We are a demolition contractor with our own maintenance workshop, and we break out furnace linings and floors inside occupied buildings. We need a radio-controlled tracked demolition machine with a hydraulic breaker, so that the operator stands clear of falling material.

1. Twelve machines a year, for our own sites. Aim: €80,000 each in parts and labour.
2. It must pass a 900 mm wide doorway. Small parts may be unbolted for this.
3. It must carry 270 kg at the tool mount, at full reach and all round. In its working stance it must not tip below 360 kg.
4. The chisel must reach 4 m from the slewing axis. It must also break the floor upright within 0.5 m of the machine's front edge.
5. It must take our 150 kg, 400 J breakers: flange 250 × 270 mm, six M16 in two rows 206 mm apart, pitch 105 mm.
6. Supply is 400 V three-phase from a 63 A five-pole IEC 60309 connector. Motor power is 22 kW and oil pressure 250 bar at most.
7. Mass with breaker: 2,150 kg, for floor permits.
8. It must travel at 2 km/h, climb 25° ramps and leave finished floors unchipped.
9. It works eight-hour shifts at 35 °C, in dust, rain and falling rubble.
10. Stop buttons on the machine and on the operator's console must each cut all motion, even if one contact welds. If the radio fails, it must be drivable by cable.
11. Wear parts in the joints must be renewable without welding.
12. Our plate fabrication shop will build it. There is no money for patterns or dies, and the only large machine tool is one gantry mill, which takes a whole weldment.

The designer's answer:

**What the brief really loads**

The hard case is 270 kg held level over the side. With the boom at its lowest, 25° above level, and the outer arms level, the tool plate is 760 + 838 + 2,000 + 140 = 3,738 mm from the slew axis. The load and the arm's own weight then put 2.65 kN × 2.98 m + 4.4 = 12.3 kNm on the boom's foot.

**Standing wide, passing narrow**

A doorway of 900 allows a body 800 wide, and a machine that narrow tips too early. The tipping loads are estimates for a machine of 2,560 kg with oil, without the 67 kg of covers on roof and sides. These come off for service, and as they lie inside every tipping line, they only add to the loads below.

| Stance | Tipping line from centre | Tips at | Verdict against 360 kg |
|---|---|---|---|
| Tracks fixed at doorway width | 340 | 199 kg | fails |
| Tracks that spread by 185 each | 525 | 346 kg | just fails |
| Spread tracks and two lowered blades, 1,200 wide | 600 | 411 kg | passes |
| Four folding outriggers | wider | not needed | four legs and four cylinders against two |

I take spreading tracks with a blade at each end. The blades' outer 210 mm unbolt, which leaves 780.

Each track slides on two 80 × 8 square tubes. Left and right beams lie side by side, each in its own tube of the full 358 mm. If they shared one tube end to end, each could be at most 179 long inside it, and a stroke of 185 would pull it out. With the whole loaded machine on the outer edge of one track's rollers, a beam sees 13.5 kN × 346 mm / 44,300 mm³ = 105 MPa.

A 195 kg slab stands on the deck's tail, 1,288 behind the slew axis. Without it the tipping load drops by 195 × (1,288 + 600) / (3,738 − 600) = 117 kg, to 294 kg. The slab stays, and the mass target suffers.

**Three links, because the floor is close**

| Arm, 2,925 mm in all | Fold needed for an upright chisel 0.5 m ahead | Result |
|---|---|---|
| Two links of about 1,460 | 152° at one joint | too much for a cylinder pinned straight between two links |
| Three links: 925, 1,150, 850 | shared by two joints with limits of 112° and 120° | chisel 0.36 m ahead of the blade |

The tool alone needs a rocker and push link, for its 150° of swing.

**Force at each axis**

Cylinders work at 250 bar. Levers are the shortest in the travel, except at the blade, which is taken level on the floor.

| Axis | Needs | Has |
|---|---|---|
| Boom, 100/50 cylinder, pulling | 12.3 kNm | 147 kN × 0.179 m = 26 kNm |
| Second arm, two 80 bore | 7.7 kNm | 251 kN × 0.088 m = 22 kNm |
| Third arm, 90 bore | 3.2 kNm | 159 kN × 0.089 m = 14 kNm |
| Tool, 80 bore | 2.65 kN × 0.5 m = 1.3 kNm | about 6 kNm |
| Slew, on a 10° cross-fall | 2.0 kNm | 2.9 kNm, with its relief at 150 bar |
| Front blade, 77% of the weight | 20.8 kN × 0.54 m = 11.2 kNm | 96 kN × 0.18 m = 17 kNm |
| Each track, 25° ramp and 10% rolling drag | 0.98 kNm | 1.4 kNm |

The slew ring is a bought four-point ball bearing. The loaded machine tilts it with about 11 kNm, so the worst of its 20 inner M12 screws sees 4 × 11.4 / (20 × 0.42) = 5.4 kN. Ten oil ways pass through a union on the axis, so no hose limits the slewing.

The second arm has two 8 mm sides about 244 deep just outside the cylinders' pin. At the rated load they see 5.2 kNm / 159 cm³ = 33 MPa. Folded ends of the cover plates stand as bulkheads in each arm box, so that side load does not rack it.

**Pivots that can be renewed**

Main pivots use a hardened, chromed pin in two welded collars, and two flanged bronze bushes with dust seals in a welded boss. Their pins are 40, 50 and 65, and one of 60 carries the rod eyes of the second arm's cylinders. The boom's foot pin also carries both second-arm cylinders. Boom and cylinders drag it the same way round, so its flag has six M8 in the pin and three in the collar. The pin between rocker and push link is dragged likewise, and has a solid head with six M8.

**How the pieces are made**

At twelve a year nothing repays a pattern or a die, so the structure is cut plate and stock tube. Welding pulls plates out of line, so pivot seats are bored afterwards, with the whole weldment on the gantry mill.

| Pieces | Material | Process | What it asks of the shape |
|---|---|---|---|
| Chassis, track frames, blades, arms, body | S355, 3 to 30 mm | laser- or plasma-cut, folded, MAG-welded, painted | flat parts, few bends |
| Guide tubes, beams, posts | S355 square tube | sawn | stock sections |
| Counterweight | S355 slab, 200 mm | flame-cut | plain outline |
| Collars, bosses | S355 thick tube | turned, bored after welding | access for a boring bar |
| Pins | 42CrMo4 | turned, hardened, ground, chromed | plain diameters |
| Bushes | phosphor bronze | turned | seat and bore in one chucking |
| Wear strips, shims | acetal | laser-cut | flat |
| Sprockets | wear steel 450 HB | laser-cut | flat, 15 mm |

Bought parts include the motor, cylinders, rubber tracks, rollers, travel drives, slew ring and drive, union, pumps, valves, cooler, electrics and breaker. Rubber tracks spare the floors.

**Oil and heat**

The pump gives 50 cm³ × 1,470 rpm = 73.5 L/min. At 250 bar that would take 31 kW, so it has a power limiter for the 22 kW motor. A second pump sends tank oil through a filter and an 8 kW cooler all the time, which covers 36% of the motor's power.

The tank lies over the motor, with a dome on top. About 5 L of rod volume moves the level in the dome by 58 mm, and on a 25° ramp the suction port stays flooded, by 237 − 147 × tan 25° = 168 mm with all rods out.

**Stopping**

Two contactors stand in series ahead of the motor. A safety relay with two channels, each through the stop button and the radio receiver, feeds both coils and the valves. The dump valve opens without current. The relay resets only if both contactors have really opened. A rear socket takes the control cable.

**Hoses**

The breaker's hoses are clamped on each arm link, so each free bow crosses one joint. A single bow over boom and second arm would have to hold the slack for both joints. Hoses to the travel motors leave through slots in the chassis sides. The supply inlet sits under a steel hood, and an eye bolt takes the cable's pull.

**Building and servicing it**

1. Weld, bore and paint the structures, then press in bushes and seals.
2. Fit strips, union, blades and gauge cylinders to the chassis.
3. Slide in the track units and lever on the tracks.
4. Bolt down ring, deck, counterweight and slew drive.
5. Set power pack, tank, control box and valves on the open deck, then pin the boom cylinder's foot.
6. Lower the body frame over them.
7. Pin on the arm link by link, run hoses, fill, and test the stops.
8. Screw on the covers of sides and roof.

Thicker shims take up wear in the track guides. The covers of the body's sides unscrew for daily service, and at 16 and 11 kg one man can lift them off.

**Check against the brief**

| Need | Verdict |
|---|---|
| 1. €80,000 | not costed, so bought parts and shop hours have to be priced before release; plate and stock tube, three main pin sizes, bought hydraulics and no position sensors, apart from the switches asked for below, serve it |
| 2. 900 mm doorway | met: 816 over the screws of the side covers, tracks in and blade ends off |
| 3. 270 kg, tipping above 360 | met by estimate at 411 kg on lowered blades; tip test to follow |
| 4. Reach 4 m; floor within 0.5 m | met: 4.6 m and 0.36 m |
| 5. Breaker flange | met: plate of 250 × 270 mm, six M16 in two rows 206 apart, pitch 105 |
| 6. Supply, 22 kW, 250 bar | met: about 42 A of the 63, a 22 kW motor, and relief at 250 bar |
| 7. 2,150 kg | **missed**: about 2,540 kg before oil and hoses, 2,630 kg with them |
| 8. 2 km/h, 25°, floors | speed met at 2.5 km/h, and the drives have the torque for 25°; grip and stability on the ramp to be tested. Rubber tracks spare the floor, but the blades' edges are steel, so two mats of conveyor belt must come with each machine and go under them |
| 9. Shifts at 35 °C, dust, rain, rubble | **missed** for rain and rubble in the gap beside the boom cylinder: a rubber apron must cover the hoses there, and its fixing and its cut round the moving cylinder and hoses have to be worked out; it will add mass. The openings that service needs in roof and sides would let rubble in as well, so steel covers shut them, 6 mm on the roof and 3 mm on the sides, with slots 11 mm high for cooling air in the sides' rear part only; cooling to be tested over eight hours at 35 °C and in dust, once the oil's heat is worked out against the cooler's 8 kW |
| 10. Stops, cable control | stops met in the machine's circuit; the operator's console is still to be chosen to suit the receiver, and the stops to be tested on each machine. Cable control is **missed** for a dead receiver: the control cable enters through the receiver, so it bridges only a lost radio link; a second way to drive the valves, with stop contacts of its own, has to be worked out |
| 11. Renewable joints | met: bushes are pressed, pins bolted; a worn cylinder eye is changed with its rod or barrel |
| 12. Our shop | met for the structure; hardening, grinding and chroming of the pins go out |

The weak spots are my own trades:

- The extra mass buys stability, and floor permits must use the true figure. Without the slab it would still weigh 2,435 kg, and tip at 294 kg with its covers off, so I ask the buyer: can your floors be cleared for 2,630 kg plus the apron?
- Nothing stops the operator from reaching out with the tracks drawn in. There the limit is the 150 kg breaker, by a load chart only. Switches on the arm, and on the tracks by way of a slip ring to be added to the union, must block reaching out until both tracks are spread, and drawing them in while the arm is out; the reach still allowed and the room for the slip ring have to be worked out.
- With the slew drive stalled against the work at 210 bar, the arm might see about 320 MPa of S355's 355. The slew drive's crossover relief is therefore set at 150 bar: 320 × 150 / 210 = 229 MPa, with 2.9 kNm left for the 2.0 needed. This still needs strain gauges.
- A breaker hose may brush the second arm's side near the end of its travel. As a chafed hose can burst, both breaker hoses must get woven wear sleeves between their clamps.
- The radio receiver sits inside the body's left front, and the steel covers leave its signal little more than the gap beside the boom cylinder. It needs an aerial outside the steel, out of the way of rubble; its place and its lead have to be worked out, and the range tested from all sides.

The model that follows has neither the switches with their slip ring, nor the apron, nor the outside aerial, nor the hoses' wear sleeves, nor the mats, nor the second way to drive the valves. I will not release it before all six are in; the mass waits for the buyer's answer.

design.py (build123d, millimetres) builds the pieces and their assembly, and ends with product, the parts list, where each made piece names the folder of its shop programs. Its other words: bodies: what moves as one, the first standing still; joins: how the copies of a body hold; joints: a tree, each at 0 in the pose drawn; loops: pins that close a linkage; couples: gears, screws, belts and cables; rolls: how it runs on the floor; springs: their two ends; cables: drawn only; order: each copy with the way it comes from, and how far; show: about six seconds of the product at work; along: threaded on before the wire is fixed; digs: goes into the ground; yearly: how many are made in a year; spec: the ratings, loads, sizes and flows of such a product; drives: what moves each axis; tools: tool points with their payload. Part 1 of 5:

FILE: design.py
"""Radio-controlled tracked demolition machine of 2 t, with a three-part arm and a hydraulic breaker."""

import math
from collections import namedtuple
from contextlib import contextmanager

from build123d import *


LEFT, RIGHT, BACK, AHEAD, UP, DOWN = (1, 0, 0), (-1, 0, 0), (0, 1, 0), (0, -1, 0), (0, 0, 1), (0, 0, -1)


def polar(r, angle, about=(0, 0)):
    return about[0] + r * math.cos(math.radians(angle)), about[1] + r * math.sin(math.radians(angle))


def ring_of(count, r, start=0, about=(0, 0)):
    return [polar(r, start + 360 * k / count, about) for k in range(count)]


def grid(xs, ys):
    return [(x, y) for x in xs for y in ys]


def heading(a, b):
    return math.degrees(math.atan2(b[1] - a[1], b[0] - a[0]))


# ---------------------------------------------------------------- sizes

# Plate, screws and fits
SKIN, WEB, PLATE, STOUT, CHEEK, SLAB = 6, 8, 10, 12, 15, 20
BEND_R = {3: 5, SKIN: 14, WEB: 18}
CLEAR = {3: 3.4, 4: 4.5, 5: 5.5, 6: 6.6, 8: 9, 10: 11, 12: 13.5, 16: 17.5, 20: 20.5}
PITCH = {3: 0.5, 4: 0.7, 5: 0.8, 6: 1, 8: 1.25, 10: 1.5, 12: 1.75, 16: 2}
SUNK_D = {6: 13.5, 8: 18, 12: 27}
WELD_PLAY, PILOT_PLAY, PIN_PLAY, PRESS, END_PLAY, LEAD = 0.35, 0.6, 0.08, 0.09, 0.5, 1

# Pivots: a pin in two welded collars, and a welded boss with two flanged bushes
PIN, BIG_PIN, FOOT_PIN = 40, 50, 65
COLLAR_D, COLLAR_L, LIP = {PIN: 82, BIG_PIN: 92, FOOT_PIN: 105}, 24, 2.5
BUSH_D, BOSS_D = {PIN: 48, BIG_PIN: 60, FOOT_PIN: 75}, {PIN: 70, BIG_PIN: 80, FOOT_PIN: 100}
BUSH_L, BUSH_LIP, LIP_WIDTH, SEAL_T, SEAL_STRETCH = 40, 3, 5, 4.4, 1.8
FLAG_R, BOLT_PAIR, FLAG_TAP, FLAG_DRILL = {PIN: 31, BIG_PIN: 36, FOOT_PIN: 43}, [(0, -10), (0, 10)], 16, 21
# A flag is bolted to its pin, and by its keepers to a collar. The foot pin's flag takes the drag of the boom and of both twin cylinders
FLAG_BOLTS = {PIN: BOLT_PAIR, BIG_PIN: BOLT_PAIR, FOOT_PIN: ring_of(6, 22, 30)}
KEEPERS = {pin: [polar(r, angle) for angle in ((-40, 0, 40) if pin == FOOT_PIN else (0,))] for pin, r in FLAG_R.items()}
# The tilt cylinder and the push link drag the pin in the rocker's eye the same way. It has a head instead of a flag, bolted all round
HEAD_BOLTS, NECK_W, NECK_DEPTH = ring_of(6, FLAG_R[PIN]), 2.5, 0.3
GREASE_D, GREASE_DEPTH, GREASE_CROSS, GREASE_TAP = 9, 80, 72, 12
FORK, NARROW = 66, 45  # half the clear width of the outer and the inner links
STANDS_OUT = COLLAR_L - LIP
BOSS_HALF = FORK - LIP - END_PLAY - BUSH_LIP

# Tracks 230 x 48 x 76
TRACK_X, TRACK_W, TRACK_PITCH, TRACK_LINKS, SPROCKET_TEETH = 460, 230, 48, 76, 19
TRACK_INSIDE, TRACK_OUTSIDE, TREAD, GUIDE_LUG = 15, 10, 18, 21  # from the cords
PITCH_R = SPROCKET_TEETH * TRACK_PITCH / math.tau
WHEEL_R, AXLE_Z = PITCH_R - TRACK_INSIDE, PITCH_R + TRACK_OUTSIDE + TREAD
WHEELBASE = (TRACK_LINKS - SPROCKET_TEETH) * TRACK_PITCH / 2
IDLER_Y = -600
SPROCKET_Y = IDLER_Y + WHEELBASE
ROLLER_R, ROLLER_YS = 61, (-350, -40, 270)
ROLLER_Z = AXLE_Z - WHEEL_R + ROLLER_R
AXLE_D, AXLE_FLATS, AXLE_TAP, FACE_SEAL_D = 30, 24, 26, 60
FRAME_HALF, FRAME_Z, FRAME_TOP_Z, FRAME_Y = 77, (73, 280), 268, (-690, 370)
FRAME_FACE = TRACK_X - FRAME_HALF - STOUT
FLOOR_Z, END_WALL_Y, TAIL = 74, 362, ((30, FRAME_Y[1]), (20 - FRAME_HALF, 650))  # the box that tapers toward the sprocket
BRACE, SKID_Y, SKID_Z = ((18, END_WALL_Y), (CHEEK - FRAME_HALF, 625)), (-300, 340), 302
YOKE_X, YOKE_HALF, BRIDGE_Y, BAR_W, BAR_Y = 61, 35, -440, 19, (-675, -410)
RECOIL, TAKE_UP = 25, (-25, 30)  # take-up: back to fit a track, and forward as it stretches
TENSIONER_Y, TENSIONER_Z, TENSIONER_BOLT = -100, 200, 46
SPRING_D, SPRING_WIRE, SPRING_L = 96, 20, 250  # 304 free at 400 N/mm: 21.6 kN, twice the track's greatest pull
DRIVE_PILOT, HUB_D = 140, 160
DRIVE_BOLTS, SPROCKET_BOLTS = ring_of(8, 85, 22.5), ring_of(8, 92, 22.5)
HUB_FACE = FRAME_HALF - 1.5 * CHEEK

# Chassis and track gauge
CHASSIS_MID, CHASSIS_HALF, CHASSIS_TOP, BELLY_Z = 50, 125, 410, 140
BEAM, BEAM_WALL, GUIDE, GUIDE_WALL, BEAM_Z, GAUGE_STROKE = 80, 8, 110, 6, 225, 185
GUIDE_RIM, STRIP_W, STRIP_TONGUE, STRIP_T, FRAME_CLAMPS = 13, 78, 72, 6, [(380, 130), (500, 130)]
SHIM_T, SEAM_W, CAP_GAP = 2.5, 14, 2  # each shim is picked on assembly, from 1 to 4 in steps of 0.5, and changed as its strip wears
GUIDE_HALF, CAP_SCREWS = FRAME_FACE - GAUGE_STROKE - SKIN - 1, grid((-GUIDE - 2, GUIDE + 2), (-GUIDE / 2 - 2, GUIDE / 2 + 2))
BEAM_L = FRAME_FACE - 3
BEAM_YS = {1: (-404, 220), -1: (-404 + GUIDE, 220 - GUIDE)}
GAUGE_YS, GAUGE_Z, GAUGE_D, GAUGE_BOLT = {1: (-195, 395), -1: (10, 320)}, 245, 50, 58
GAUGE_PORTS, GAUGE_PORT_D, GAUGE_PORT_H, PORT_PLAY = (-219, -67), 22, 42, 3  # cap side and rod side, along the barrel from its flange
HATCH_YS, HATCH, HATCH_BOLT, HATCH_PLATE, NOSE_WALL_Y = {"front": -447, "rear": 360}, (220, 112), 88, (130, 50), -474
SLEW_Y, SEAT_R, HALF_PIN_L = -110, 275, CHASSIS_HALF + STOUT + LIP - 1
SLEW_AXIS, GUSSET_YS = (0, SLEW_Y), [SLEW_Y + y for y in (-110, 0, 110)]

# Blades, about the chassis' middle
BLADE_Y, BLADE_W, BLADE_MID_W, BLADE_H, BLADE_DEPTH, EDGE_H = -1100, 1200, 780, 255, 70, 50
BLADE_RANGE = (-20, 25)  # raised, a blade clears a slope of 30 degrees and stays 20 under the slewing deck
BLADE_PIVOT, BLADE_RAM_FOOT, BLADE_RAM_EYE = (-560, 165), (-540, 355), (-965, 250)
BLADE_BACK_Y, RIB_DEPTH, RIB_BOLTS, KNEE_PLATE_Z = BLADE_Y + 70, 122, grid((36, 100), (70, 190)), 130
STRAP_W, STRAP_TOP = 30, 235
MID_L, WING_L = BLADE_MID_W - 2 * CHEEK, (BLADE_W - BLADE_MID_W) / 2 - CHEEK - PLATE
BLADE_BOSS_HALF = CHASSIS_HALF - LIP - END_PLAY - BUSH_LIP
TOP_SLOPE, BELLY_SLOPE, ARM_VENT = 1, 10, (0, 25)  # the arm's top and belly lie on its boss and run on to the blade's back
BLADE_WEB_X, WELD_SLOT = FORK + PLATE / 2, (6, 75)  # a web inside the blade backs each side of the arm

# Slew ring, drive and rotary union
SEAT_T, RING_PAD_T, SPIGOT, SPIGOT_PLAY = 26, 8, 4, 0.2  # both seats are faced after welding, and each centres its race on a spigot
RING_Z, RACE_H, RING_BORE, DECK_Z = CHASSIS_TOP + SEAT_T, 45, 388, 500
RING_H, RING_PAD_D, PLUG_WELDS = DECK_Z - RING_PAD_T - RING_Z, (330, 466), ring_of(4, 180)
MODULE, RING_TEETH, PINION_TEETH, RACEWAY_R = 6, 94, 17, 231
OUTER_BOLT_R, INNER_BOLT_R, SOCKET_HOLE = 252, 210, 32  # slewing brings the hole over each outer bolt in turn
OUTER_BOLTS, INNER_BOLTS = ring_of(20, OUTER_BOLT_R, 9), ring_of(20, INNER_BOLT_R, 9)
SLEW_ANGLE = 216
PINION_R = MODULE * (RING_TEETH + PINION_TEETH) / 2
SLEW_DRIVE, SOCKET_AT = polar(PINION_R, SLEW_ANGLE, SLEW_AXIS), polar(OUTER_BOLT_R, 190, SLEW_AXIS)
GREASE_ANGLES, GREASE_RISE, GREASE_NECK = (0, 180), 56, 11  # two ports in the inner race, led up through the deck
GREASE_PORTS = [polar(INNER_BOLT_R, angle) for angle in GREASE_ANGLES]
SLEW_PILOT, SLEW_BOLTS = 124, ring_of(6, 80)
GUARD_T, GUARD_HALF, GUARD_LEG, GUARD_R, GUARD_GAP = 3, 68, 46, 40, 6
UNION_Z, UNION_PEG, UNION_HEAD, UNION_PORTS = RING_Z + SPIGOT, 18, (100, 180), (44, 34)
GALLERIES = [385 - 18 * k for k in range(10)]  # the height of each way
UNION_D, UNION_FLANGE, UNION_BOLTS, UNION_STAYS, UNION_TOP, UNION_BOTTOM = 110, 17, grid((-68, 68), (-24, 24)), [(0, -112), (0, 112)], 575, 180
TRAVEL_ZS, UNION_FLAT, TRAVEL_SLOT = {1: GALLERIES[6::2], -1: GALLERIES[7::2]}, 53, 44  # the travel ports lie in two flats, and are led straight out through the chassis
EXTENSION_L, PORT_TAP, SWIVEL_OUT, SWIVEL_DIPS = 88, 12, 26, (-35, -55)

# Deck and body
BODY_HALF, BODY_Y, DECK_TOP, ROOF_Z, KNEE_Z, POD_X = 400, (-580, 1020), DECK_Z + SLAB, 1400, 930, 158
TONGUE_HALF, TONGUE_Y, SLOPE_END, POST, POST_WALL, POST_Y = 195, -715, 137, 60, 4, 170
HOSE_NOTCH = (104, 164)  # the slack of the third arm's hoses hangs through the deck
POD_PATH = [(POST_Y + POST / 2, ROOF_Z), (SLOPE_END, ROOF_Z), (BODY_Y[0], KNEE_Z), (BODY_Y[0], DECK_TOP)]
SLOPE = heading(POD_PATH[2], POD_PATH[1])
INSIDE_HALF, REAR_Y = BODY_HALF - SKIN, BODY_Y[1] - SKIN
TAB_W, TAB_L, TAB_HOLE = 60, 44, 26
RATING_AT, RATING_SIZE, RATING_SCREWS = (272, 713), (152, 74), grid((-69, 69), (-30, 30))
RECEIVER_AT, RECEIVER_SCREWS = (280, 454), grid((-77, 52), (-152, 152))  # across, and up the slope
POD_BOLT_X, POD_BOLTS, FILTER_Z, HORN_S = -296, [(-76, 0), (76, 0)], 830, 110
BOWL_HOLE_AT, BOWL_HOLE_D = (POD_BOLT_X, -485), 120  # the deck is open under the pressure filter's bowl
LEFT_UNIONS, RIGHT_ELBOWS = [(208, 595), (250, 595)], [(-338, 886), (-290, 886)]
BURST_AT, BURST_BOLTS, SPARE_HOLES, LOW_HOLES = (176, 750), [(0, -28), (0, 28)], [(176, 885), (269, 885), (269, 827)], [(272, 530), (284, 530)]
PANEL_HOLES = [(180, 620), (180, 1030), (180, 1350), (420, 1362), (660, 1362), (997, 1340), (997, 1100), (997, 820), (997, 600)]
POD_HOLES = [(-564, 560), (-564, 740), (-564, 921), (-329, 1075), (-94, 1229), (142, 1384), (150, 1120), (150, 840), (150, 560)]
COVER_T, COVER_SPLIT, AIR_SLOTS_AT, ROOF_HOLES = 3, 165, (715, 720), grid((-375, -130, 120, 375), (225, 555))  # two covers meet on each post
REAR_RIB_Z, REAR_RIB_X = 826, 286
REAR_HOLES = [*grid((315, 355), (565, 610)), *grid((298,), (680, 708)), *grid((280, 358), (1120,)), (280, 980), (358, 935), (358, 855)]
JACK_AT, JACK_D, JACK_SCREWS = (275, 888), 36, [(-32, 0), (32, 0)]  # the socket for cable control
TEST_Z, TEST_SCREWS, TEST_PORTS = 770, [(0, -47), (0, 47)], (-13, 13)  # the test block on the left post
WEIGHT_HALF, WEIGHT_Y, WEIGHT_H, WEIGHT_R, WEIGHT_SCREWS = 360, (1090, 1266), 200, 70, grid((-280, -100, 100, 280), (1178,))
DECK_RIB_X, DECK_RIB_Y, DECK_RIB_H = 310, (-190, 540), 60
INLET_AT, INLET_SCREWS = (120, 800), grid((-60, 60), (-60, 140))
HOOD_X, HOOD_Z, HOOD_DEPTH = (-300, 210), (880, 962), 170  # over the inlet and its connector, which is 270 long
RELIEF_AT, DECK_EARTHS, FRAME_EARTH = (0, sum(WEIGHT_Y) / 2), [(118, 848), (315, 880)], (315, 565)
STOP_AT, STOP_SCREWS = (275, 1225), [(0, -40), (0, 40)]  # the stop button's head and screws, outside the rear wall

# Power pack, tank, valves and electrics
MOTOR_AT, MOTOR_HEIGHT, PAD_T, PAD = (-165, 385), 180, CHEEK, (50, 70)
MOTOR_Z, MOTOR_FEET = DECK_TOP + PAD_T + MOTOR_HEIGHT, grid((-139.5, 139.5), (121, 400))  # IEC 180 L: A 279, B 279, C 121
MOTOR_BOLTS, BELL_L, PUMP_L = ring_of(4, 150, 45), 170, 220  # IEC 180, flange FF300
PUMP_BOLTS, PUMP_PILOT = [(0, -73), (0, 73)], 101.6  # SAE B
COOL_BOLTS, COOL_PILOT = [(0, -53), (0, 53)], 82.55  # SAE A
MOTOR_SHAFT, PUMP_SHAFT, COUPLING_D, GRUBS = 48, 22.22, 96, (80, 140)
TANK_X, TANK_Y, TANK_Z, TANK_T, TANK_NOSE_R = (-385, 260), (230, 700), (895, 1035), 3, 60
TANK_MID, TANK_L = sum(TANK_X) / 2, TANK_X[1] - TANK_X[0]
DOME_X, DOME_Y, DOME_Z = (-370, -150), (250, 690), 1270
STAND_XS, STAND_LEGS, PORTAL_R = (-350, 8), (310, 443, 630), 130  # the portal joins the middle legs round the motor's waist, under the baffle
SUCTION_AT, TO_COOL_AT, COOLED_AT, DRAIN_AT, SOCKET_D, SOCKET_L = (-305, 330), (-300, 994), (-200, 1075), (620, 936), 55, 20
PORT_D, PORT_PITCH = 41.91, 2.309  # G 1 1/4
RETURN_AT, RETURN_BOLTS, BREATHER_AT, BREATHER_BOLTS = (-260, 480), [(0, -58), (0, 58)], (-260, 330), [(-34, 0), (34, 0)]
RETURN_HOLE, BREATHER_HOLE, PAD_Z = 86, 42, DOME_Z + STOUT
# The oil stands in the dome: 50 l to 1190, cold and with all rods in. The rods take it down by 58 and 60 K of warming up by 24, all within the gauge.
GAUGE_GLASS_AT, GAUGE_GLASS_BOLTS, GLASS_HALF = (520, 1164), [(0, -63.5), (0, 63.5)], 80
FLOAT_AT, FLOAT_L = (400, 1060), 44  # 6 l under the lowest working level, and 165 over the suction port
VALVE_X, VALVE_Y, VALVE_Z, SECTION, SECTIONS, VALVE_LEGS = 214, -205, (740, 840), 36, 11, (-395, 80)
VALVE_BOLTS, PORT_XS, BRACE_X = grid((-215, 215), (-30, 30)), (262, 312), 156
TEE_AT, TEE_HALF, TEE_H, TEE_SCREWS = (0, -480), 30, 155, [(0, -62), (0, 62)]
FAN_Z, FAN_R, COOLER_DEPTH, COOLER_BOLTS, FAN_BOLTS = 1150, 165, 144, grid((-190, 190), (-170, 170)), ring_of(4, 190, 45)
BOX_AT, BOX_HALF, BOX_DEPTH, BOX_WALL, PANEL_Z, PANEL_T = (92, 510), (220, 160), 170, 2, 14, 5
BAR_AT, BAR_SCREWS, BAR_H, LID_STUD = (120, 100), [(-52, 0), (52, 0)], 14, (120, 100)
BOX_FEET, LID_SCREWS, PANEL_SCREWS = grid((40, 130), (-240, 240)), grid((-208, 208), (-148, 148)), grid((-180, 180), (-120, 120))
SWITCHGEAR = {"Contactor": ((162, 95), 55, 100, 110), "Soft starter": ((25,), 60, 110, 130), "Power supply": ((-40,), 50, 110, 110),
              "Safety relay": ((-85,), 23, 110, 110)}  # places, width, height, depth
BOARD_X, BOARD, BOARD_T, BOARD_HOLES, STANDOFF = -145, (80, 130), 1.6, grid((-35, 35), (-60, 0, 60)), 10
PLUGS = {"J1": (25, 0), "J2": (-24, 48), "J3": (-24, 0), "J4": (26, 44), "J5": (-24, -24), "J6": (-24, -48)}
FRONT_GLANDS, REAR_GLANDS = [*[(y, 90, 8) for y in (-48, -24, 0, 24, 48)], (-12, 62, 6)], [(20, 80, 24), (-126, 80, 20), (135, 28, 7)]

# Arm: places in each link's own plane, along it and toward its back
# The twin cylinders share the boom's foot pin, and their rod eyes are pinned to the second arm
BOOM_FOOT, BOOM_L, BOOM_ANGLE, BOOM_RANGE = (-870, 660), 925, 108, (25, 120)
BOOM_RAM_FOOT, BOOM_RAM_EYE = (195, 820), (417, 10)
TWIN_X, TWIN_FOOT_W, TWIN_EYE_W, OUTER_LUG_X, TIE_Y, FOOT_R = 128, 80, 56, 171, -700, 74
NOSE_TUBE_AT, NOSE_TUBE_HALF = (-825, 540), OUTER_LUG_X + CHEEK + 5  # hands the outer lugs' share of the foot pin's load to the cheeks
HOSE_HOLES, HOSE_HOLE_D = [(-496, 610), (58, 718)], 84  # the cheeks are opened only where hoses cross them
HOSE_WINDOWS = [((-376, 584), (-224, 692)), ((-194, 618), (-18, 688))]
RUN_OUT, SPINE = [(360, DECK_TOP), (360, DECK_TOP + 8), (205, 650, 60), (205, 752, 20)], [(1005, DECK_TOP), (1005, DECK_TOP + 30), (310, 680, 150)]
LUG_PIN, LUG_BOSS_D, LUG_HALF, LUG_GRUB_X = 60, 100, TWIN_X - TWIN_EYE_W / 2 - END_PLAY, 88
BOOM_FRONT = [(15, -92), (97, -153), (290, -181), (600, -169), (895, -97)]
BACK_RUN, HEEL_RUN = ((870, 68), (520, 108)), ((130, 80), (10, 66))  # between their folded ends, which shut the box
HEEL_DRAIN_D, HEEL_DRAIN_RISE = 12, 15
PIPE_TOP, PIPE_ANGLE, PIPE_RUN, PIPE_BEND, PIPE_R, PIPE_TAIL, PIPE_D, PIPE_WALL, PIPE_GAP = (690, 46), 173, 375, 25, 48, 36, 16, 2, 32
PIPE_CLAMPS, TILT_CLAMPS = [polar(s, PIPE_ANGLE, PIPE_TOP) for s in (140, 333)], [(290, -146), (590, -136)]
HOSE_D, CLAMP_RIM, PIPE_GRIP, PIPE_UNION_L = 22, 4, 20, 30
PIPE_RISE, PIPE_STAGGER = 28, 54  # room for a spanner on each union: off the boom's side, and along it
EAR_AT, EAR_WAYS, EAR_LEAD, EAR_R = (995, 185), (-75, -40), 55, 38  # an ear behind the boom's head, with two clamps for the breaker's hoses
EAR_CLAMPS = [polar(s, way, EAR_AT) for s, way in zip((-EAR_LEAD, EAR_LEAD), EAR_WAYS)]
EAR_THROAT, EAR_BACK = (985, 90, 60), [(955, 170, 60), (905, 72, 50)]
ARM2_L, ARM2_ANGLE, ARM2_RANGE, TWIN_LUG = 1150, -73, (-112, -12), (560, -25)
ARM2_TOP, ARM2_RUN, ARM2_ENDS = [(1000, 74), (500, 143), (110, 82)], ((240, -114), (970, -59)), (120, 80)  # the bottom's ends rise at these angles
ARM2_CLAMPS, TOP_CLAMPS, ARM3_CLAMP = [(320, 66), (630, 66), (850, 10)], (110, 320), (400, -6)
ARM3_L, ARM3_ANGLE, ARM3_RANGE, ARM3_RAM_FOOT, ARM3_RAM_EYE = 850, -55, (-120, 0), (350, -190), (200, -65)
ARM3_TOP, ARM3_RUN = ((800, 46), (90, 66)), ((300, -106), (800, -49))
TOOL_ANGLE, TOOL_RANGE, TILT_RAM_FOOT, ROCKER_PIVOT = -20, (-115, 35), (-140, 205), (670, 0)
HORN_RELIEF = (-35, 174, 200)  # the third arm's sides fall away under the tilt cylinder, whose barrel is as wide as their fork
ROCKER_L, ROCKER_TIE, LINK_L, LINK_X, TOOL_HORN, EYE_R, LINK_EYE_R = 240, 138, 250, 24, polar(160, 100), 54, 47
LINK_BOSS_L, LINK_NIPPLE = 38, 9  # the push link bears 151 kN at the most, on two bushes of 40 over all at each end
TOOL_PLATE_U, TOOL_AXIS, TOOL_PLATE, TOOL_BOLTS = 125, 65, (250, 270), grid((-103, 103), (-105, 0, 105))
BREAKER_L, CHISEL_TIP, CHISEL_D, CHISEL_STROKE = 610, 880, 60, 40


# ---------------------------------------------------------------- frames and cylinder lengths

def at(point, z, x=None):
    return Location(Plane(origin=point, z_dir=z) if x is None else Plane(origin=point, x_dir=x, z_dir=z))


def side(x):
    """A plate drawn as seen from the left, its thickness from x leftward."""
    return at((x, 0, 0), LEFT, BACK)


def cross(y):
    """A plate drawn as seen from ahead, its thickness from y forward."""
    return at((0, y, 0), AHEAD, LEFT)


def strap(a, b):
    """A plate that runs from a to b in the side view, its thickness to the left of that way."""
    return Pos(0, *a) * Rot(heading(a, b), 0, 0)


def spot(frame, point):
    """Where a place in a link's plane lies in the machine's side view."""
    return tuple((frame * Pos(0, *point)).position)[1:]


def aim(frame, way):
    return tuple((frame * Pos(*way)).position - frame.position)


def hinged(frame, point, angle):
    return frame * Pos(0, *point) * Rot(angle, 0, 0)


def rocker_eye(tool_angle):
    horn = spot(hinged(Location(), (ARM3_L, 0), tool_angle), TOOL_HORN)
    span = math.dist(ROCKER_PIVOT, horn)
    opening = math.degrees(math.acos((ROCKER_L**2 + span**2 - LINK_L**2) / (2 * ROCKER_L * span)))
    return polar(ROCKER_L, heading(ROCKER_PIVOT, horn) + opening, ROCKER_PIVOT)


def lengths(foot, pivot, eye, angles):
    return [math.dist(foot, spot(hinged(Location(), pivot, a), eye)) for a in angles]


WORLD, TURNED = Location(), Rot(0, 0, 180)
BOOM = hinged(Pos(0, *BOOM_FOOT) * TURNED, (0, 0), BOOM_ANGLE)
ARM2 = hinged(BOOM, (BOOM_L, 0), ARM2_ANGLE)
ARM3 = hinged(ARM2, (ARM2_L, 0), ARM3_ANGLE)
TOOL = hinged(ARM3, (ARM3_L, 0), TOOL_ANGLE)
ROCKER_EYE = rocker_eye(TOOL_ANGLE)
ROCKER = hinged(ARM3, ROCKER_PIVOT, heading(ROCKER_PIVOT, ROCKER_EYE))
LINK = hinged(ARM3, ROCKER_EYE, heading(ROCKER_EYE, spot(ARM3.inverse() * TOOL, TOOL_HORN)))
ENDS = {"front": Pos(0, CHASSIS_MID, 0), "rear": Pos(0, CHASSIS_MID, 0) * TURNED}
SIDES = {"left": 1, "right": -1}

# Cylinders. neck: foot to barrel; nose: gland to eye when closed; clock, valve: where the ports lie, round it and along it; span: the lengths at the axis' ends
# Each barrel holds its cap, its piston, its stroke and a gland of 50 or more
Ram = namedtuple("Ram", "bore tube rod pin foot_w eye_w neck nose clock valve span")
FORK_EYE, NARROW_EYE, CHASSIS_EYE = (2 * (half - END_PLAY) for half in (FORK - LIP, NARROW - LIP, CHASSIS_HALF + STOUT - STANDS_OUT))
PISTON, RAM_CAP, RAM_PORTS = 40, 15, (-18, 18)
BOOM_RAM = Ram(100, 115, 50, PIN, FORK_EYE, NARROW_EYE, 50, 135, 0, 105, lengths(BOOM_RAM_FOOT, BOOM_FOOT, (BOOM_RAM_EYE[0], -BOOM_RAM_EYE[1]), [180 - a for a in BOOM_RANGE]))
TWIN_RAM = Ram(80, 90, 45, FOOT_PIN, TWIN_FOOT_W, TWIN_EYE_W, 76, 62, 0, 131, lengths((0, 0), (BOOM_L, 0), TWIN_LUG, ARM2_RANGE))
ARM3_RAM = Ram(90, 102, 45, PIN, FORK_EYE, NARROW_EYE, 48, 125, 0, 395, lengths(ARM3_RAM_FOOT, (ARM2_L, 0), ARM3_RAM_EYE, ARM3_RANGE))
TILT_RAM = Ram(80, 90, 40, PIN, NARROW_EYE, 2 * (BOSS_HALF - LINK_BOSS_L - END_PLAY), 102, 64, 0, 157, [math.dist(TILT_RAM_FOOT, rocker_eye(a)) for a in TOOL_RANGE])
BLADE_RAM = Ram(70, 80, 40, PIN, CHASSIS_EYE, FORK_EYE, 48, 48, -90, 103,
                lengths(BLADE_RAM_FOOT, BLADE_PIVOT, (BLADE_RAM_EYE[0] - BLADE_PIVOT[0], BLADE_RAM_EYE[1] - BLADE_PIVOT[1]), [-a for a in BLADE_RANGE]))


# ---------------------------------------------------------------- features that many pieces share

Lobe = namedtuple("Lobe", "x y r")  # a round end about a centre; a plain (x, y, r) is a corner with that fillet


def outline(corners, mode=Mode.ADD):
    """Draws a contour of straights and arcs. With lobes it runs anticlockwise."""
    count, runs, edges = len(corners), [], []
    for a, b in zip(corners, corners[1:] + corners[:1]):
        ra, rb = (c.r if isinstance(c, Lobe) else 0 for c in (a, b))
        way = heading(a, b) - math.degrees(math.asin((rb - ra) / math.dist(a[:2], b[:2])))
        runs.append([polar(ra, way - 90, a), polar(rb, way - 90, b), way])
    for k, c in enumerate(corners):
        before, after = runs[k - 1], runs[k]
        turn = (after[2] - before[2]) % 360
        if isinstance(c, Lobe):
            middle = polar(c.r, before[2] - 90 + turn / 2, c)
        elif len(c) > 2 and c[2]:
            turn = (turn + 180) % 360 - 180
            back, hand = c[2] * abs(math.tan(math.radians(turn / 2))), math.copysign(90, turn)
            before[1], after[0] = polar(-back, before[2], c), polar(back, after[2], c)
            middle = polar(c[2], before[2] - hand + turn / 2, polar(c[2], before[2] + hand, before[1]))
        else:
            continue
        edges.append(Edge.make_three_point_arc(before[1], middle, after[0]))
    edges += [Edge.make_line(runs[k][0], runs[k][1]) for k in range(count)]
    add(Face(Wire(edges)), mode=mode)


def inset(path, by):
    """The path moved to its left."""
    ways = [heading(a, b) for a, b in zip(path, path[1:])]
    pairs = zip(ways[:1] + ways, ways + ways[-1:])
    return [polar(by / math.cos(math.radians(turn / 2)), a + 90 + turn / 2, p) for p, (a, b) in zip(path, pairs) for turn in [(b - a + 180) % 360 - 180]]


def butted(start, angle, face, thickness):
    """Where a plate that leaves start at this angle ends on the face through two points. Its thickness lies to the left, a negative one to the right."""
    way = heading(*face)
    reaches = [math.dist(p, face[0]) * math.sin(math.radians(heading(p, face[0]) - way)) / math.sin(math.radians(angle - way))
               for p in (start, polar(thickness, angle + 90, start))]
    return polar(min(reaches), angle, start)


def folded(path, thickness, radii=None):
    """Draws the section of a plate whose outer face follows the path, bending to the left."""
    radii = [0, *(radii or [BEND_R[thickness]] * (len(path) - 2)), 0]
    outer = [(*p, r and r + thickness) for p, r in zip(path, radii)]
    outline(outer + [(*p, r) for p, r in zip(inset(path, thickness), radii)][::-1])


def window(a, b, r, mode=Mode.SUBTRACT):
    outline([(a[0], a[1], r), (b[0], a[1], r), (b[0], b[1], r), (a[0], b[1], r)], mode)


def oblong(a, b, r=0):
    window(a, b, r, Mode.ADD)


def holes(d, spots, about=(0, 0)):
    with Locations(*[(x + about[0], y + about[1]) for x, y in spots]):
        Circle(d / 2, mode=Mode.SUBTRACT)


def collar_holes(pin, *spots):
    holes(COLLAR_D[pin] + WELD_PLAY, spots)


def boss_holes(pin, *spots):
    holes(BOSS_D[pin] + WELD_PLAY, spots)


def peg(d, start, way, length, mode=Mode.ADD):
    with Locations(at(start, way)):
        Cylinder(d / 2, length, align=(Align.CENTER, Align.CENTER, Align.MIN), mode=mode)


def drill(d, start, way, depth):
    peg(d, start, way, depth, Mode.SUBTRACT)


def drills(d, spots, z, depth):
    with Locations(*[(x, y, z + depth / 2) for x, y in spots]):
        Cylinder(d / 2, abs(depth), mode=Mode.SUBTRACT)


def countersinks(d, spots, face):
    """Holes for sunk screws, in the face that is the plane of this place."""
    with Locations(*[face * Pos(*s) for s in spots]):
        CounterSinkHole(CLEAR[d] / 2, SUNK_D[d] / 2, counter_sink_angle=90)


def block(x, y, z, r=0, mode=Mode.ADD):
    """A box between two values on each axis, its edges along z rounded."""
    with BuildSketch(Plane.XY.offset(z[0])) as plan:
        oblong((x[0], y[0]), (x[1], y[1]), r)
    extrude(plan.sketch, amount=z[1] - z[0], mode=mode)


def hexagon(across_flats, z, height, mode=Mode.ADD):
    with BuildSketch(Plane.XY.offset(z)) as plan:
        RegularPolygon(across_flats / 2, 6, major_radius=False)
    extrude(plan.sketch, amount=height, mode=mode)


def turned(profile, mode=Mode.ADD):
    """Revolves (diameter, z) points about z."""
    with BuildSketch(Plane.XZ) as section:
        outline([(d / 2, z) for d, z in profile])
    revolve(section.sketch, axis=Axis.Z, mode=mode)


def gear(teeth, start):
    """Draws involute teeth of 20 degrees, the first centred on the angle start."""
    pitch = MODULE * teeth / 2
    base, tip, root = pitch * math.cos(math.radians(20)), pitch + MODULE, pitch - 1.25 * MODULE
    involute = lambda r: math.sqrt(max(r * r / base**2 - 1, 0)) - math.acos(min(base / r, 1))
    half = lambda r: math.degrees((math.pi * MODULE / 2 - 0.25) / (2 * pitch) + involute(pitch) - involute(r))
    flank = [root, *([base, (base + pitch) / 2] if base > root else []), pitch, (pitch + tip) / 2, tip]
    tooth = [(r, -half(r)) for r in flank] + [(r, half(r)) for r in flank[::-1]]
    Polygon(*[polar(r, start + 360 * k / teeth + a) for k in range(teeth) for r, a in tooth], align=None)


Tap = namedtuple("Tap", "d spots z depth")  # tapped holes along z in a bought unit


def tap(taps):
    for t in taps:
        drills(*t)


# ---------------------------------------------------------------- pivots

def collar(pin, bolts=None):
    d = COLLAR_D[pin]
    with BuildPart() as p:
        turned([(pin + 2 * LEAD, 0), (d + 8, 0), (d + 8, LIP), (d, LIP), (d, COLLAR_L - LEAD), (d - 2 * LEAD, COLLAR_L),
                (pin + 2 * LEAD, COLLAR_L), (pin, COLLAR_L - LEAD), (pin, LEAD)])
        drills(8, bolts or KEEPERS[pin], 0, COLLAR_L)
    return p.part


def make_collar():
    return collar(PIN)


def make_big_collar():
    return collar(BIG_PIN)


def make_foot_collar():
    return collar(FOOT_PIN)


def make_rocker_collar():
    return collar(PIN, HEAD_BOLTS)


def boss(d, bore, half):
    length = 2 * half
    with BuildPart() as p:
        turned([(bore + 2 * LEAD, 0), (d - 1, 0), (d, 0.5), (d, length - 0.5), (d - 1, length), (bore + 2 * LEAD, length), (bore, length - LEAD), (bore, LEAD)])
    return p.part


def make_boss():
    return boss(BOSS_D[PIN], BUSH_D[PIN], BOSS_HALF)


def make_big_boss():
    return boss(BOSS_D[BIG_PIN], BUSH_D[BIG_PIN], BOSS_HALF)


def make_foot_boss():
    with BuildPart() as p:
        add(boss(BOSS_D[FOOT_PIN], BUSH_D[FOOT_PIN], BOSS_HALF))
        drill(10, (0, 0, BOSS_HALF), RIGHT, BOSS_D[FOOT_PIN])
    return p.part


def make_link_boss():
    """One of two, with the tilt cylinder's rod eye between them. About its outer end."""
    with BuildPart() as p:
        add(boss(BOSS_D[PIN], BUSH_D[PIN], LINK_BOSS_L / 2))
        drill(10, (0, 0, LINK_NIPPLE), LEFT, BOSS_D[PIN])
    return p.part


def make_blade_boss():
    return boss(BOSS_D[PIN], BUSH_D[PIN], BLADE_BOSS_HALF)


def make_lug_boss():
    """Runs through the second arm and carries the lug pin right out to the twin cylinders' eyes."""
    with BuildPart() as p:
        add(boss(LUG_BOSS_D, LUG_PIN, LUG_HALF))
        for x in (-LUG_GRUB_X, LUG_GRUB_X):
            drill(10, (0, 0, LUG_HALF + x), LEFT, LUG_BOSS_D)
    return p.part


def bush(pin, seat, length):
    """As turned: pressing it in closes the bore by about its interference."""
    lip, d, bore = seat + 2 * LIP_WIDTH, seat + PRESS, pin + PRESS
    with BuildPart() as p:
        turned([(bore + 1, -BUSH_LIP), (lip - 1, -BUSH_LIP), (lip, 0.5 - BUSH_LIP), (lip, 0), (d, 0), (d, length - 2), (d - 1, length),
                (bore + 1, length), (bore, length - 0.5), (bore, 0.5 - BUSH_LIP)])
    return p.part


def make_bush():
    return bush(PIN, BUSH_D[PIN], BUSH_L)


def make_big_bush():
    return bush(BIG_PIN, BUSH_D[BIG_PIN], BUSH_L)


def make_foot_bush():
    return bush(FOOT_PIN, BUSH_D[FOOT_PIN], BUSH_L)


def make_link_bush():
    """A groove round its back leads the grease to two holes, however it is pressed in."""
    seat = BUSH_D[PIN]
    with BuildPart() as p:
        add(bush(PIN, seat, LINK_BOSS_L - 1))
        turned([(seat - 2, LINK_NIPPLE - 2), (seat + 2, LINK_NIPPLE - 2), (seat + 2, LINK_NIPPLE + 2), (seat - 2, LINK_NIPPLE + 2)], Mode.SUBTRACT)
        drill(3, (-seat, 0, LINK_NIPPLE), LEFT, 2 * seat)
    return p.part


def grease_way(pin):
    drill(GREASE_D, (0, 0, 0), UP, GREASE_DEPTH)
    drill(10, (0, 0, 0), UP, GREASE_TAP)
    drill(5, (pin / 2, 0, GREASE_CROSS), RIGHT, pin / 2)


def flagged_pin(pin, length, greased=True):
    d = pin - PIN_PLAY
    with BuildPart() as p:
        turned([(0, 0), (pin - 4, 0), (d, 2), (d, length - LEAD), (pin - 2 * LEAD, length), (0, length)])
        drills(8, FLAG_BOLTS[pin], length, -FLAG_TAP)
        drills(6.8, FLAG_BOLTS[pin], length, -FLAG_DRILL)
        if greased:
            grease_way(pin)
    return p.part


def make_fork_pin():
    return flagged_pin(PIN, 2 * (FORK + STANDS_OUT))


def make_narrow_pin():
    return flagged_pin(PIN, 2 * (NARROW + STANDS_OUT))


def make_chassis_pin():
    return flagged_pin(PIN, 2 * (CHASSIS_HALF + STANDS_OUT))


def make_half_pin():
    return flagged_pin(PIN, HALF_PIN_L, greased=False)


def make_elbow_pin():
    return flagged_pin(BIG_PIN, 2 * (FORK + STANDS_OUT))


def make_foot_pin():
    return flagged_pin(FOOT_PIN, 2 * (OUTER_LUG_X + STANDS_OUT))


def make_rocker_pin():
    """The grinding wheel runs out in a relief under its head."""
    d, head, length = PIN - PIN_PLAY, COLLAR_D[PIN], 2 * (FORK + STANDS_OUT)
    neck, top = d - 2 * NECK_DEPTH, length + WEB
    with BuildPart() as p:
        turned([(0, 0), (PIN - 4, 0), (d, 2), (d, length - NECK_W), (neck, length - NECK_W), (neck, length),
                (head - 1, length), (head, length + 0.5), (head, top - LEAD), (head - 2 * LEAD, top), (0, top)])
        drills(CLEAR[8], HEAD_BOLTS, length, WEB)
        grease_way(PIN)
    return p.part


def make_lug_pin():
    d, length = LUG_PIN - PIN_PLAY, 2 * (TWIN_X + TWIN_EYE_W / 2 + END_PLAY)
    with BuildPart() as p:
        turned([(0, 0), (LUG_PIN - 3, 0), (d, 1.5), (d, length - 1.5), (LUG_PIN - 3, length), (0, length)])
        for z, way in ((0, UP), (length, DOWN)):
            drill(12, (0, 0, z), way, AXLE_TAP)
            drill(10.2, (0, 0, z), way, AXLE_TAP + 6)
    return p.part


def flag(pin):
    with BuildPart() as p:
        with BuildSketch():
            outline([Lobe(0, 0, pin / 2 + 6), *[Lobe(*keeper, 13) for keeper in KEEPERS[pin]]])
            holes(CLEAR[8], FLAG_BOLTS[pin] + KEEPERS[pin])
        extrude(amount=WEB)
    return p.part


def make_flag():
    return flag(PIN)


def make_big_flag():
    return flag(BIG_PIN)


def make_foot_flag():
    return flag(FOOT_PIN)


def make_flush_flag():
    """Its screws are sunk, to clear the tracks when they are drawn in."""
    with BuildPart() as p:
        add(flag(PIN))
        countersinks(8, FLAG_BOLTS[PIN] + KEEPERS[PIN], Pos(0, 0, WEB))
    return p.part


def make_pin_cap():
    with BuildPart() as p:
        with BuildSketch():
            Circle(LUG_PIN / 2 + 10)
            holes(CLEAR[12], [(0, 0)])
        extrude(amount=WEB)
    return p.part


def flat(width, length, thickness):
    """A plain plate, centred across and starting at one end."""
    with BuildPart() as p:
        with BuildSketch():
            oblong((-width / 2, 0), (width / 2, length))
        extrude(amount=thickness)
    return p.part


def channel(path, thickness, width, radii=None):
    """A plate folded along its width, which lies along z."""
    with BuildPart() as p:
        with BuildSketch():
            folded(path, thickness, radii)
        extrude(amount=width / 2, both=True)
    return p.part


def square_tube(size, wall, length):
    with BuildPart() as p:
        with BuildSketch():
            RectangleRounded(size, size, 2 * wall)
            RectangleRounded(size - 2 * wall, size - 2 * wall, wall, mode=Mode.SUBTRACT)
        extrude(amount=length)
    return p.part


# ---------------------------------------------------------------- chassis

def both_ends(point):
    return [(CHASSIS_MID + end * point[0], point[1]) for end in (1, -1)]


def make_chassis_side():
    nose = [(-597, CHASSIS_TOP, 45), (-625, 100, 40), (-500, 100, 40), (-455, BELLY_Z - 8, 40)]
    rods = [(y, GAUGE_Z) for ys in GAUGE_YS.values() for y in ys]
    with BuildPart() as p:
        with BuildSketch():
            outline([(CHASSIS_MID + y, z, r) for y, z, r in nose] + [(CHASSIS_MID - y, z, r) for y, z, r in nose[::-1]])
            collar_holes(PIN, *both_ends(BLADE_PIVOT), *both_ends(BLADE_RAM_FOOT))
            with Locations(*[((a + b) / 2, BEAM_Z) for a, b in zip(*BEAM_YS.values())]):
                RectangleRounded(2 * GUIDE + WELD_PLAY, GUIDE + WELD_PLAY, 2 * GUIDE_WALL, mode=Mode.SUBTRACT)
            holes(GAUGE_D + 1, rods)
            notch = GAUGE_PORT_D / 2 + PORT_PLAY  # lets a cylinder's port bosses pass
            for y, z in rods:
                window((y - notch, z), (y + notch, z + GAUGE_PORT_H + PORT_PLAY), 5)
            holes(10, [(y, z + dz) for y, z in rods for dz in (-GAUGE_BOLT, GAUGE_BOLT)])
            with Locations((SLEW_Y, (GALLERIES[6] + GALLERIES[9]) / 2)):
                SlotCenterToCenter(GALLERIES[6] - GALLERIES[9], TRAVEL_SLOT, rotation=90, mode=Mode.SUBTRACT)
        extrude(amount=STOUT)
    return p.part


def make_chassis_top():
    with BuildPart() as p:
        with BuildSketch():
            oblong((-CHASSIS_HALF, CHASSIS_MID - 555), (CHASSIS_HALF, CHASSIS_MID + 555))
            holes(UNION_D + 20, [SLEW_AXIS])
            with Locations(*grid((0,), HATCH_YS.values())):
                RectangleRounded(2 * HATCH_BOLT - 36, HATCH[1] - 26, 20, mode=Mode.SUBTRACT)
            holes(10, grid((-HATCH_BOLT, HATCH_BOLT), HATCH_YS.values()))
        extrude(amount=PLATE)
    return p.part


def make_nose_cover():
    with BuildPart() as p:
        with BuildSketch():
            RectangleRounded(*HATCH, 12)
            holes(CLEAR[10], [(-HATCH_BOLT, 0), (HATCH_BOLT, 0)])
        extrude(amount=SKIN)
    return p.part


def make_cover_plate():
    with BuildPart() as p:
        with BuildSketch():
            RectangleRounded(*HATCH_PLATE, 6)
        extrude(amount=SKIN)
    return p.part


def make_belly():
    with BuildPart() as p:
        with BuildSketch():
            oblong((-CHASSIS_HALF, -450), (CHASSIS_HALF, 450))
            window((-85, SLEW_Y - CHASSIS_MID - 115), (85, SLEW_Y - CHASSIS_MID + 150), 30)
        extrude(amount=SKIN)
    return p.part


def make_nose_wall():
    with BuildPart() as p:
        with BuildSketch():
            oblong((-CHASSIS_HALF, BEAM_Z + GUIDE / 2 + 4), (CHASSIS_HALF, CHASSIS_TOP - PLATE))
            window((50, 250), (118, 322), 15)
        extrude(amount=WEB)
    return p.part


def make_guide_tube():
    return square_tube(GUIDE, GUIDE_WALL, 2 * GUIDE_HALF)


def guide_flange():
    RectangleRounded(2 * (GUIDE + GUIDE_RIM), GUIDE + 2 * GUIDE_RIM, 16)


def make_guide_frame():
    """Flush with the ends of two guide tubes, and welded to them from behind."""
    with BuildPart() as p:
        with BuildSketch():
            guide_flange()
            RectangleRounded(2 * GUIDE + WELD_PLAY, GUIDE + WELD_PLAY, 2 * GUIDE_WALL, mode=Mode.SUBTRACT)
            holes(6, CAP_SCREWS)
        extrude(amount=CHEEK)
    return p.part


def make_guide_cap():
    """Holds the wear strips and their shims by their tongues."""
    inner, outer = BEAM / 2 - 0.7, GUIDE / 2 - GUIDE_WALL + 1.5
    with BuildPart() as p:
        with BuildSketch():
            guide_flange()
            with GridLocations(GUIDE, 0, 2, 1):
                RectangleRounded(BEAM + 2 * CAP_GAP, BEAM + 2 * CAP_GAP, 2 * BEAM_WALL + CAP_GAP, mode=Mode.SUBTRACT)
                with PolarLocations((inner + outer) / 2, 4):
                    Rectangle(outer - inner, STRIP_TONGUE + 0.4, mode=Mode.SUBTRACT)
        extrude(amount=SKIN)
        countersinks(6, CAP_SCREWS, Pos(0, 0, SKIN))
    return p.part


def strip_outline():
    oblong((-STRIP_W / 2, 0), (STRIP_W / 2, 2 * GUIDE_HALF))
    oblong((-STRIP_TONGUE / 2, -SKIN), (STRIP_TONGUE / 2, 2 * GUIDE_HALF + SKIN))


def make_wear_strip():
    with BuildPart() as p:
        with BuildSketch():
            strip_outline()
        extrude(amount=STRIP_T)
    return p.part

def make_slide_shim():
    """Takes up the scatter of tube and beam. The tube's seam lies in its slot."""
    with BuildPart() as p:
        with BuildSketch():
            strip_outline()
            window((-SEAM_W / 2, 0), (SEAM_W / 2, 2 * GUIDE_HALF), 2)
        extrude(amount=SHIM_T)
    return p.part


def make_guide_saddle():
    """Backs the tubes' floors where the spread beams' ends press on them."""
    return flat(2 * GUIDE - 20, BEAM_Z - GUIDE / 2 - BELLY_Z - SKIN, CHEEK)


def make_ring_seat():
    with BuildPart() as p:
        peg(2 * SEAT_R, (0, 0, 0), UP, SEAT_T)
        peg(2 * RACEWAY_R, (0, 0, SEAT_T), UP, SPIGOT)
        drills(UNION_D + 1, [(0, 0)], 0, SEAT_T + SPIGOT)
        with BuildSketch():
            for way in (1, -1):
                outline([(-105, way * 85, 20), (105, way * 85, 20), (105, way * 165, 30), (0, way * 205, 150), (-105, way * 165, 30)])
        extrude(amount=SEAT_T + SPIGOT, mode=Mode.SUBTRACT)
        drills(12, OUTER_BOLTS, 0, SEAT_T)
        drills(10, UNION_BOLTS, 0, SEAT_T + SPIGOT)
    return p.part


def make_gusset():
    with BuildPart() as p:
        with BuildSketch():
            outline([(0, 0), (0, -58), (24, -58), (110, -12), (110, 0)])
        extrude(amount=STOUT)
    return p.part


# ---------------------------------------------------------------- track frames and wheels

def frame_nose():
    return [(FRAME_Y[0], FRAME_Z[1], 90), (FRAME_Y[0], FRAME_Z[0], 50)]


def drive_holes():
    holes(DRIVE_PILOT + PILOT_PLAY, [(SPROCKET_Y, AXLE_Z)])
    holes(CLEAR[10], DRIVE_BOLTS, (SPROCKET_Y, AXLE_Z))


def make_frame_outer():
    with BuildPart() as p:
        with BuildSketch():
            outline([*frame_nose(), (FRAME_Y[1], FRAME_Z[0], 10), (FRAME_Y[1], FRAME_Z[1], 10)])
            window((0, 178), (140, 246), 10)
            holes(CLEAR[12], [(y, ROLLER_Z) for y in ROLLER_YS])
        extrude(amount=WEB)
    return p.part


def make_frame_inner():
    with BuildPart() as p:
        with BuildSketch():
            outline([*frame_nose(), (560, FRAME_Z[0], 200), Lobe(SPROCKET_Y, AXLE_Z, FRAME_Z[1] - AXLE_Z)])
            holes(CLEAR[12], [(y, ROLLER_Z) for y in ROLLER_YS])
            holes(CLEAR[16], [(y, GAUGE_Z) for ys in GAUGE_YS.values() for y in ys])
            holes(8, FRAME_CLAMPS)
            drive_holes()
        extrude(amount=STOUT)
    return p.part


def make_drive_plate():
    with BuildPart() as p:
        with BuildSketch():
            outline([(480, AXLE_Z - 60, 20), Lobe(SPROCKET_Y, AXLE_Z, 100), (480, AXLE_Z + 60, 20)])
            drive_holes()
        extrude(amount=CHEEK)
    return p.part


def frame_plan(front):
    with BuildPart() as p:
        with BuildSketch():
            outline([(-FRAME_HALF, front), (FRAME_HALF, front), (FRAME_HALF, FRAME_Y[1]), (*TAIL[0], 30), TAIL[1], (-FRAME_HALF, TAIL[1][1])])
        extrude(amount=WEB)
    return p.part


def make_frame_top():
    return frame_plan(-455)


def make_frame_floor():
    return frame_plan(END_WALL_Y - WEB - 6)


BOX_H = FRAME_TOP_Z - FLOOR_Z - WEB


def make_frame_end():
    return flat(2 * FRAME_HALF, BOX_H, WEB)


def make_frame_brace():
    """Closes the tapering box. A socket reaches the gauge rod's nut through its notch."""
    notch = (GAUGE_YS[1][1] - END_WALL_Y, GAUGE_Z - FLOOR_Z - WEB)
    with BuildPart() as p:
        with BuildSketch():
            oblong((0, 0), (math.dist(*BRACE), BOX_H))
            window((notch[0] - 21, notch[1] - 24), (notch[0] + 27, BOX_H + 24), 20)
        extrude(amount=WEB)
    return p.part


def make_skid_bar():
    """Carries the track's upper run, between its guide lugs."""
    (a, b), foot = SKID_Y, FRAME_TOP_Z + WEB
    with BuildPart() as p:
        with BuildSketch():
            outline([(a, foot), (b, foot), (b, foot + 6), (b - 70, SKID_Z, 100), (a + 70, SKID_Z, 100), (a, foot + 6)])
        extrude(amount=CHEEK)
    return p.part


def make_axle_seat():
    """Takes the load of an axle's end, and keeps it from turning by its flats."""
    slot = AXLE_FLATS + 0.6
    with BuildPart() as p:
        with BuildSketch():
            oblong((-30, -22), (30, 36), 6)
            with BuildSketch(mode=Mode.SUBTRACT):
                Circle(AXLE_D / 2)
                oblong((-slot / 2, -30), (slot / 2, 0))
                Rectangle(slot, 60, mode=Mode.INTERSECT)
        extrude(amount=WEB)
    return p.part


def make_frame_wall():
    with BuildPart() as p:
        with BuildSketch():
            oblong((-FRAME_HALF, TENSIONER_Z - 40), (FRAME_HALF, FRAME_TOP_Z))
            holes(28, [(0, TENSIONER_Z)])
            holes(CLEAR[8], [(-TENSIONER_BOLT, TENSIONER_Z), (TENSIONER_BOLT, TENSIONER_Z)])
        extrude(amount=CHEEK)
    return p.part


def make_frame_doubler():
    with BuildPart() as p:
        with BuildSketch():
            outline([(FRAME_Y[0] + 14, 254, 70), (FRAME_Y[0] + 14, 126, 30), (-290, 126, 10), (-202, 181, 10), (-350, 254, 10)])
        extrude(amount=SKIN)
    return p.part


def make_guide_bar():
    return flat(BAR_W, BAR_Y[1] - BAR_Y[0], STOUT)


def make_beam():
    return square_tube(BEAM, BEAM_WALL, BEAM_L)


def make_yoke_arm():
    end = BRIDGE_Y - CHEEK - IDLER_Y
    with BuildPart() as p:
        with BuildSketch():
            outline([(-50, -YOKE_HALF, 12), (end, -YOKE_HALF), (end, YOKE_HALF), (-50, YOKE_HALF, 12)])
        extrude(amount=CHEEK)
        countersinks(12, [(0, 0)], Pos(0, 0, CHEEK))
    return p.part


def make_yoke_bridge():
    half, top = YOKE_X + CHEEK, TENSIONER_Z - AXLE_Z + 40
    with BuildPart() as p:
        with BuildSketch():
            outline([(-half, -15), (half, -15), (half, YOKE_HALF), (52, YOKE_HALF, 5), (30, top, 15), (-30, top, 15), (-52, YOKE_HALF, 5),
                     (-half, YOKE_HALF)])
            holes(CLEAR[12], [(0, TENSIONER_Z - AXLE_Z)])
        extrude(amount=CHEEK)
    return p.part


def make_sprocket():
    tooth = [(WHEEL_R, -5.6), (PITCH_R + 4, -1.6), (PITCH_R + 4, 1.6), (WHEEL_R, 5.6)]
    with BuildPart() as p:
        with BuildSketch():
            outline([(*polar(r, 90 + 360 * k / SPROCKET_TEETH + a), 4) for k in range(SPROCKET_TEETH) for r, a in tooth])
            holes(HUB_D + PILOT_PLAY, [(0, 0)])
            holes(CLEAR[10], SPROCKET_BOLTS)
        extrude(amount=CHEEK)
    return p.part


# ---------------------------------------------------------------- blades

BLADE_PATH = [(SKIN + BLADE_DEPTH, BLADE_H), (SKIN, BLADE_H), (SKIN, 4), (SKIN + BLADE_DEPTH, 4)]
BACK_H, BACK_FACE, LAP_R = BLADE_H - 4 - 2 * SKIN, [(BLADE_BACK_Y, 0), (BLADE_BACK_Y, BLADE_H)], (BOSS_D[PIN] + WELD_PLAY) / 2 + SKIN
TOP_LAP, BELLY_LAP = polar(LAP_R, TOP_SLOPE + 90, BLADE_PIVOT), polar(LAP_R, BELLY_SLOPE - 90, BLADE_PIVOT)
ARM_TOP, ARM_BELLY = (TOP_LAP, butted(TOP_LAP, TOP_SLOPE + 180, BACK_FACE, SKIN)), (butted(BELLY_LAP, BELLY_SLOPE + 180, BACK_FACE, -SKIN), BELLY_LAP)


def make_blade_skin():
    return channel(BLADE_PATH, SKIN, MID_L)


def make_wing_skin():
    return channel(BLADE_PATH, SKIN, WING_L)


def make_blade_back():
    """Each web is welded to it through two slots, which are filled and ground flush before the arm goes on."""
    with BuildPart() as p:
        with BuildSketch():
            oblong((-MID_L / 2, 0), (MID_L / 2, BACK_H))
            with Locations(*grid((-BLADE_WEB_X, BLADE_WEB_X), (0, BACK_H))):
                SlotOverall(2 * WELD_SLOT[1], WELD_SLOT[0], rotation=90, mode=Mode.SUBTRACT)
        extrude(amount=SKIN)
    return p.part


def make_blade_web():
    """Its clipped corners clear the skin's bends, and vent the cell between the webs."""
    with BuildPart() as p:
        with BuildSketch() as plan:
            oblong((2 * SKIN, 0), (BLADE_DEPTH - SKIN, BACK_H))
            chamfer(plan.vertices().group_by(Axis.X)[0], BEND_R[SKIN])
        extrude(amount=WEB)
    return p.part


def make_blade_edge():
    return flat(MID_L, EDGE_H, SKIN)


def make_wing_edge():
    return flat(WING_L, EDGE_H, SKIN)


def make_wing_strap():
    return flat(STRAP_W, STRAP_TOP - EDGE_H, SKIN)


def rib(hole):
    with BuildPart() as p:
        with BuildSketch():
            outline([(0, 0), (RIB_DEPTH, 0, 20), (RIB_DEPTH, BLADE_H - 25, 15), (84, BLADE_H + 4, 10), (0, BLADE_H + 4, 20)])
            holes(hole, RIB_BOLTS)
        extrude(amount=CHEEK)
    return p.part


def make_blade_rib():
    return rib(12)


def make_wing_rib():
    return rib(CLEAR[12])


def make_wing_gusset():
    with BuildPart() as p:
        with BuildSketch():
            outline([(0, 2 * SKIN), (WING_L, 2 * SKIN), (WING_L, SKIN + BLADE_DEPTH), (0, RIB_DEPTH)])
        extrude(amount=PLATE)
    return p.part


def make_lifting_eye():
    """Braces a blade's rib. The machine is lashed by the four of them, and lifted with its body slewed across."""
    back, eye = BLADE_BACK_Y - BLADE_Y, (60, RIB_DEPTH - 4)
    with BuildPart() as p:
        with BuildSketch():
            outline([(0, back), (170, back), (170, back + 8), Lobe(*eye, 42), (0, RIB_DEPTH)])
            holes(40, [eye])
        extrude(amount=CHEEK)
    return p.part


def make_wing_end():
    with BuildPart() as p:
        with BuildSketch():
            outline([(0, 0), (84, 0, 6), (84, BLADE_H + 4, 6), (-14, BLADE_H + 4, 12), (0, BLADE_H / 2, 200)])
        extrude(amount=PLATE)
    return p.part


def make_blade_arm():
    with BuildPart() as p:
        with BuildSketch():
            outline([(BLADE_BACK_Y, 24), Lobe(*BLADE_PIVOT, 46), (-780, 228, 150), Lobe(*BLADE_RAM_EYE, 56), (BLADE_BACK_Y + 8, 240), (BLADE_BACK_Y, 240)])
            boss_holes(PIN, BLADE_PIVOT)
            collar_holes(PIN, BLADE_RAM_EYE)
        extrude(amount=PLATE)
    return p.part


def make_blade_arm_top():
    return flat(2 * FORK, math.dist(*ARM_TOP), SKIN)


def make_blade_arm_belly():
    with BuildPart() as p:
        add(flat(2 * FORK, math.dist(*ARM_BELLY), SKIN))
        drills(8, [ARM_VENT], 0, SKIN)
    return p.part


# ---------------------------------------------------------------- deck and body

# Foot tabs: the middle of the welded edge, and the way that each points
FRAME_TABS = [((sx * x, y), way) for sx in (1, -1) for x, y, way in ((205, BODY_Y[0] + SKIN, 0), (INSIDE_HALF - POST / 2 - 2, POST_Y - POST / 2, 180),
                                                                     (345, REAR_Y, 180))]
TANK_TABS = [((x, y), way) for x, way in ((STAND_XS[0], 90), (STAND_XS[1] + SKIN, -90)) for y in STAND_LEGS]
VALVE_TABS = [((x, y), way) for x, way in ((VALVE_X, -90), (BRACE_X, 90)) for y in VALVE_LEGS]
MOTOR_HOLES = [(MOTOR_AT[0] + x, MOTOR_AT[1] + y) for x, y in MOTOR_FEET]


def tab_holes(tabs):
    return [polar(TAB_HOLE, way + 90, root) for root, way in tabs]
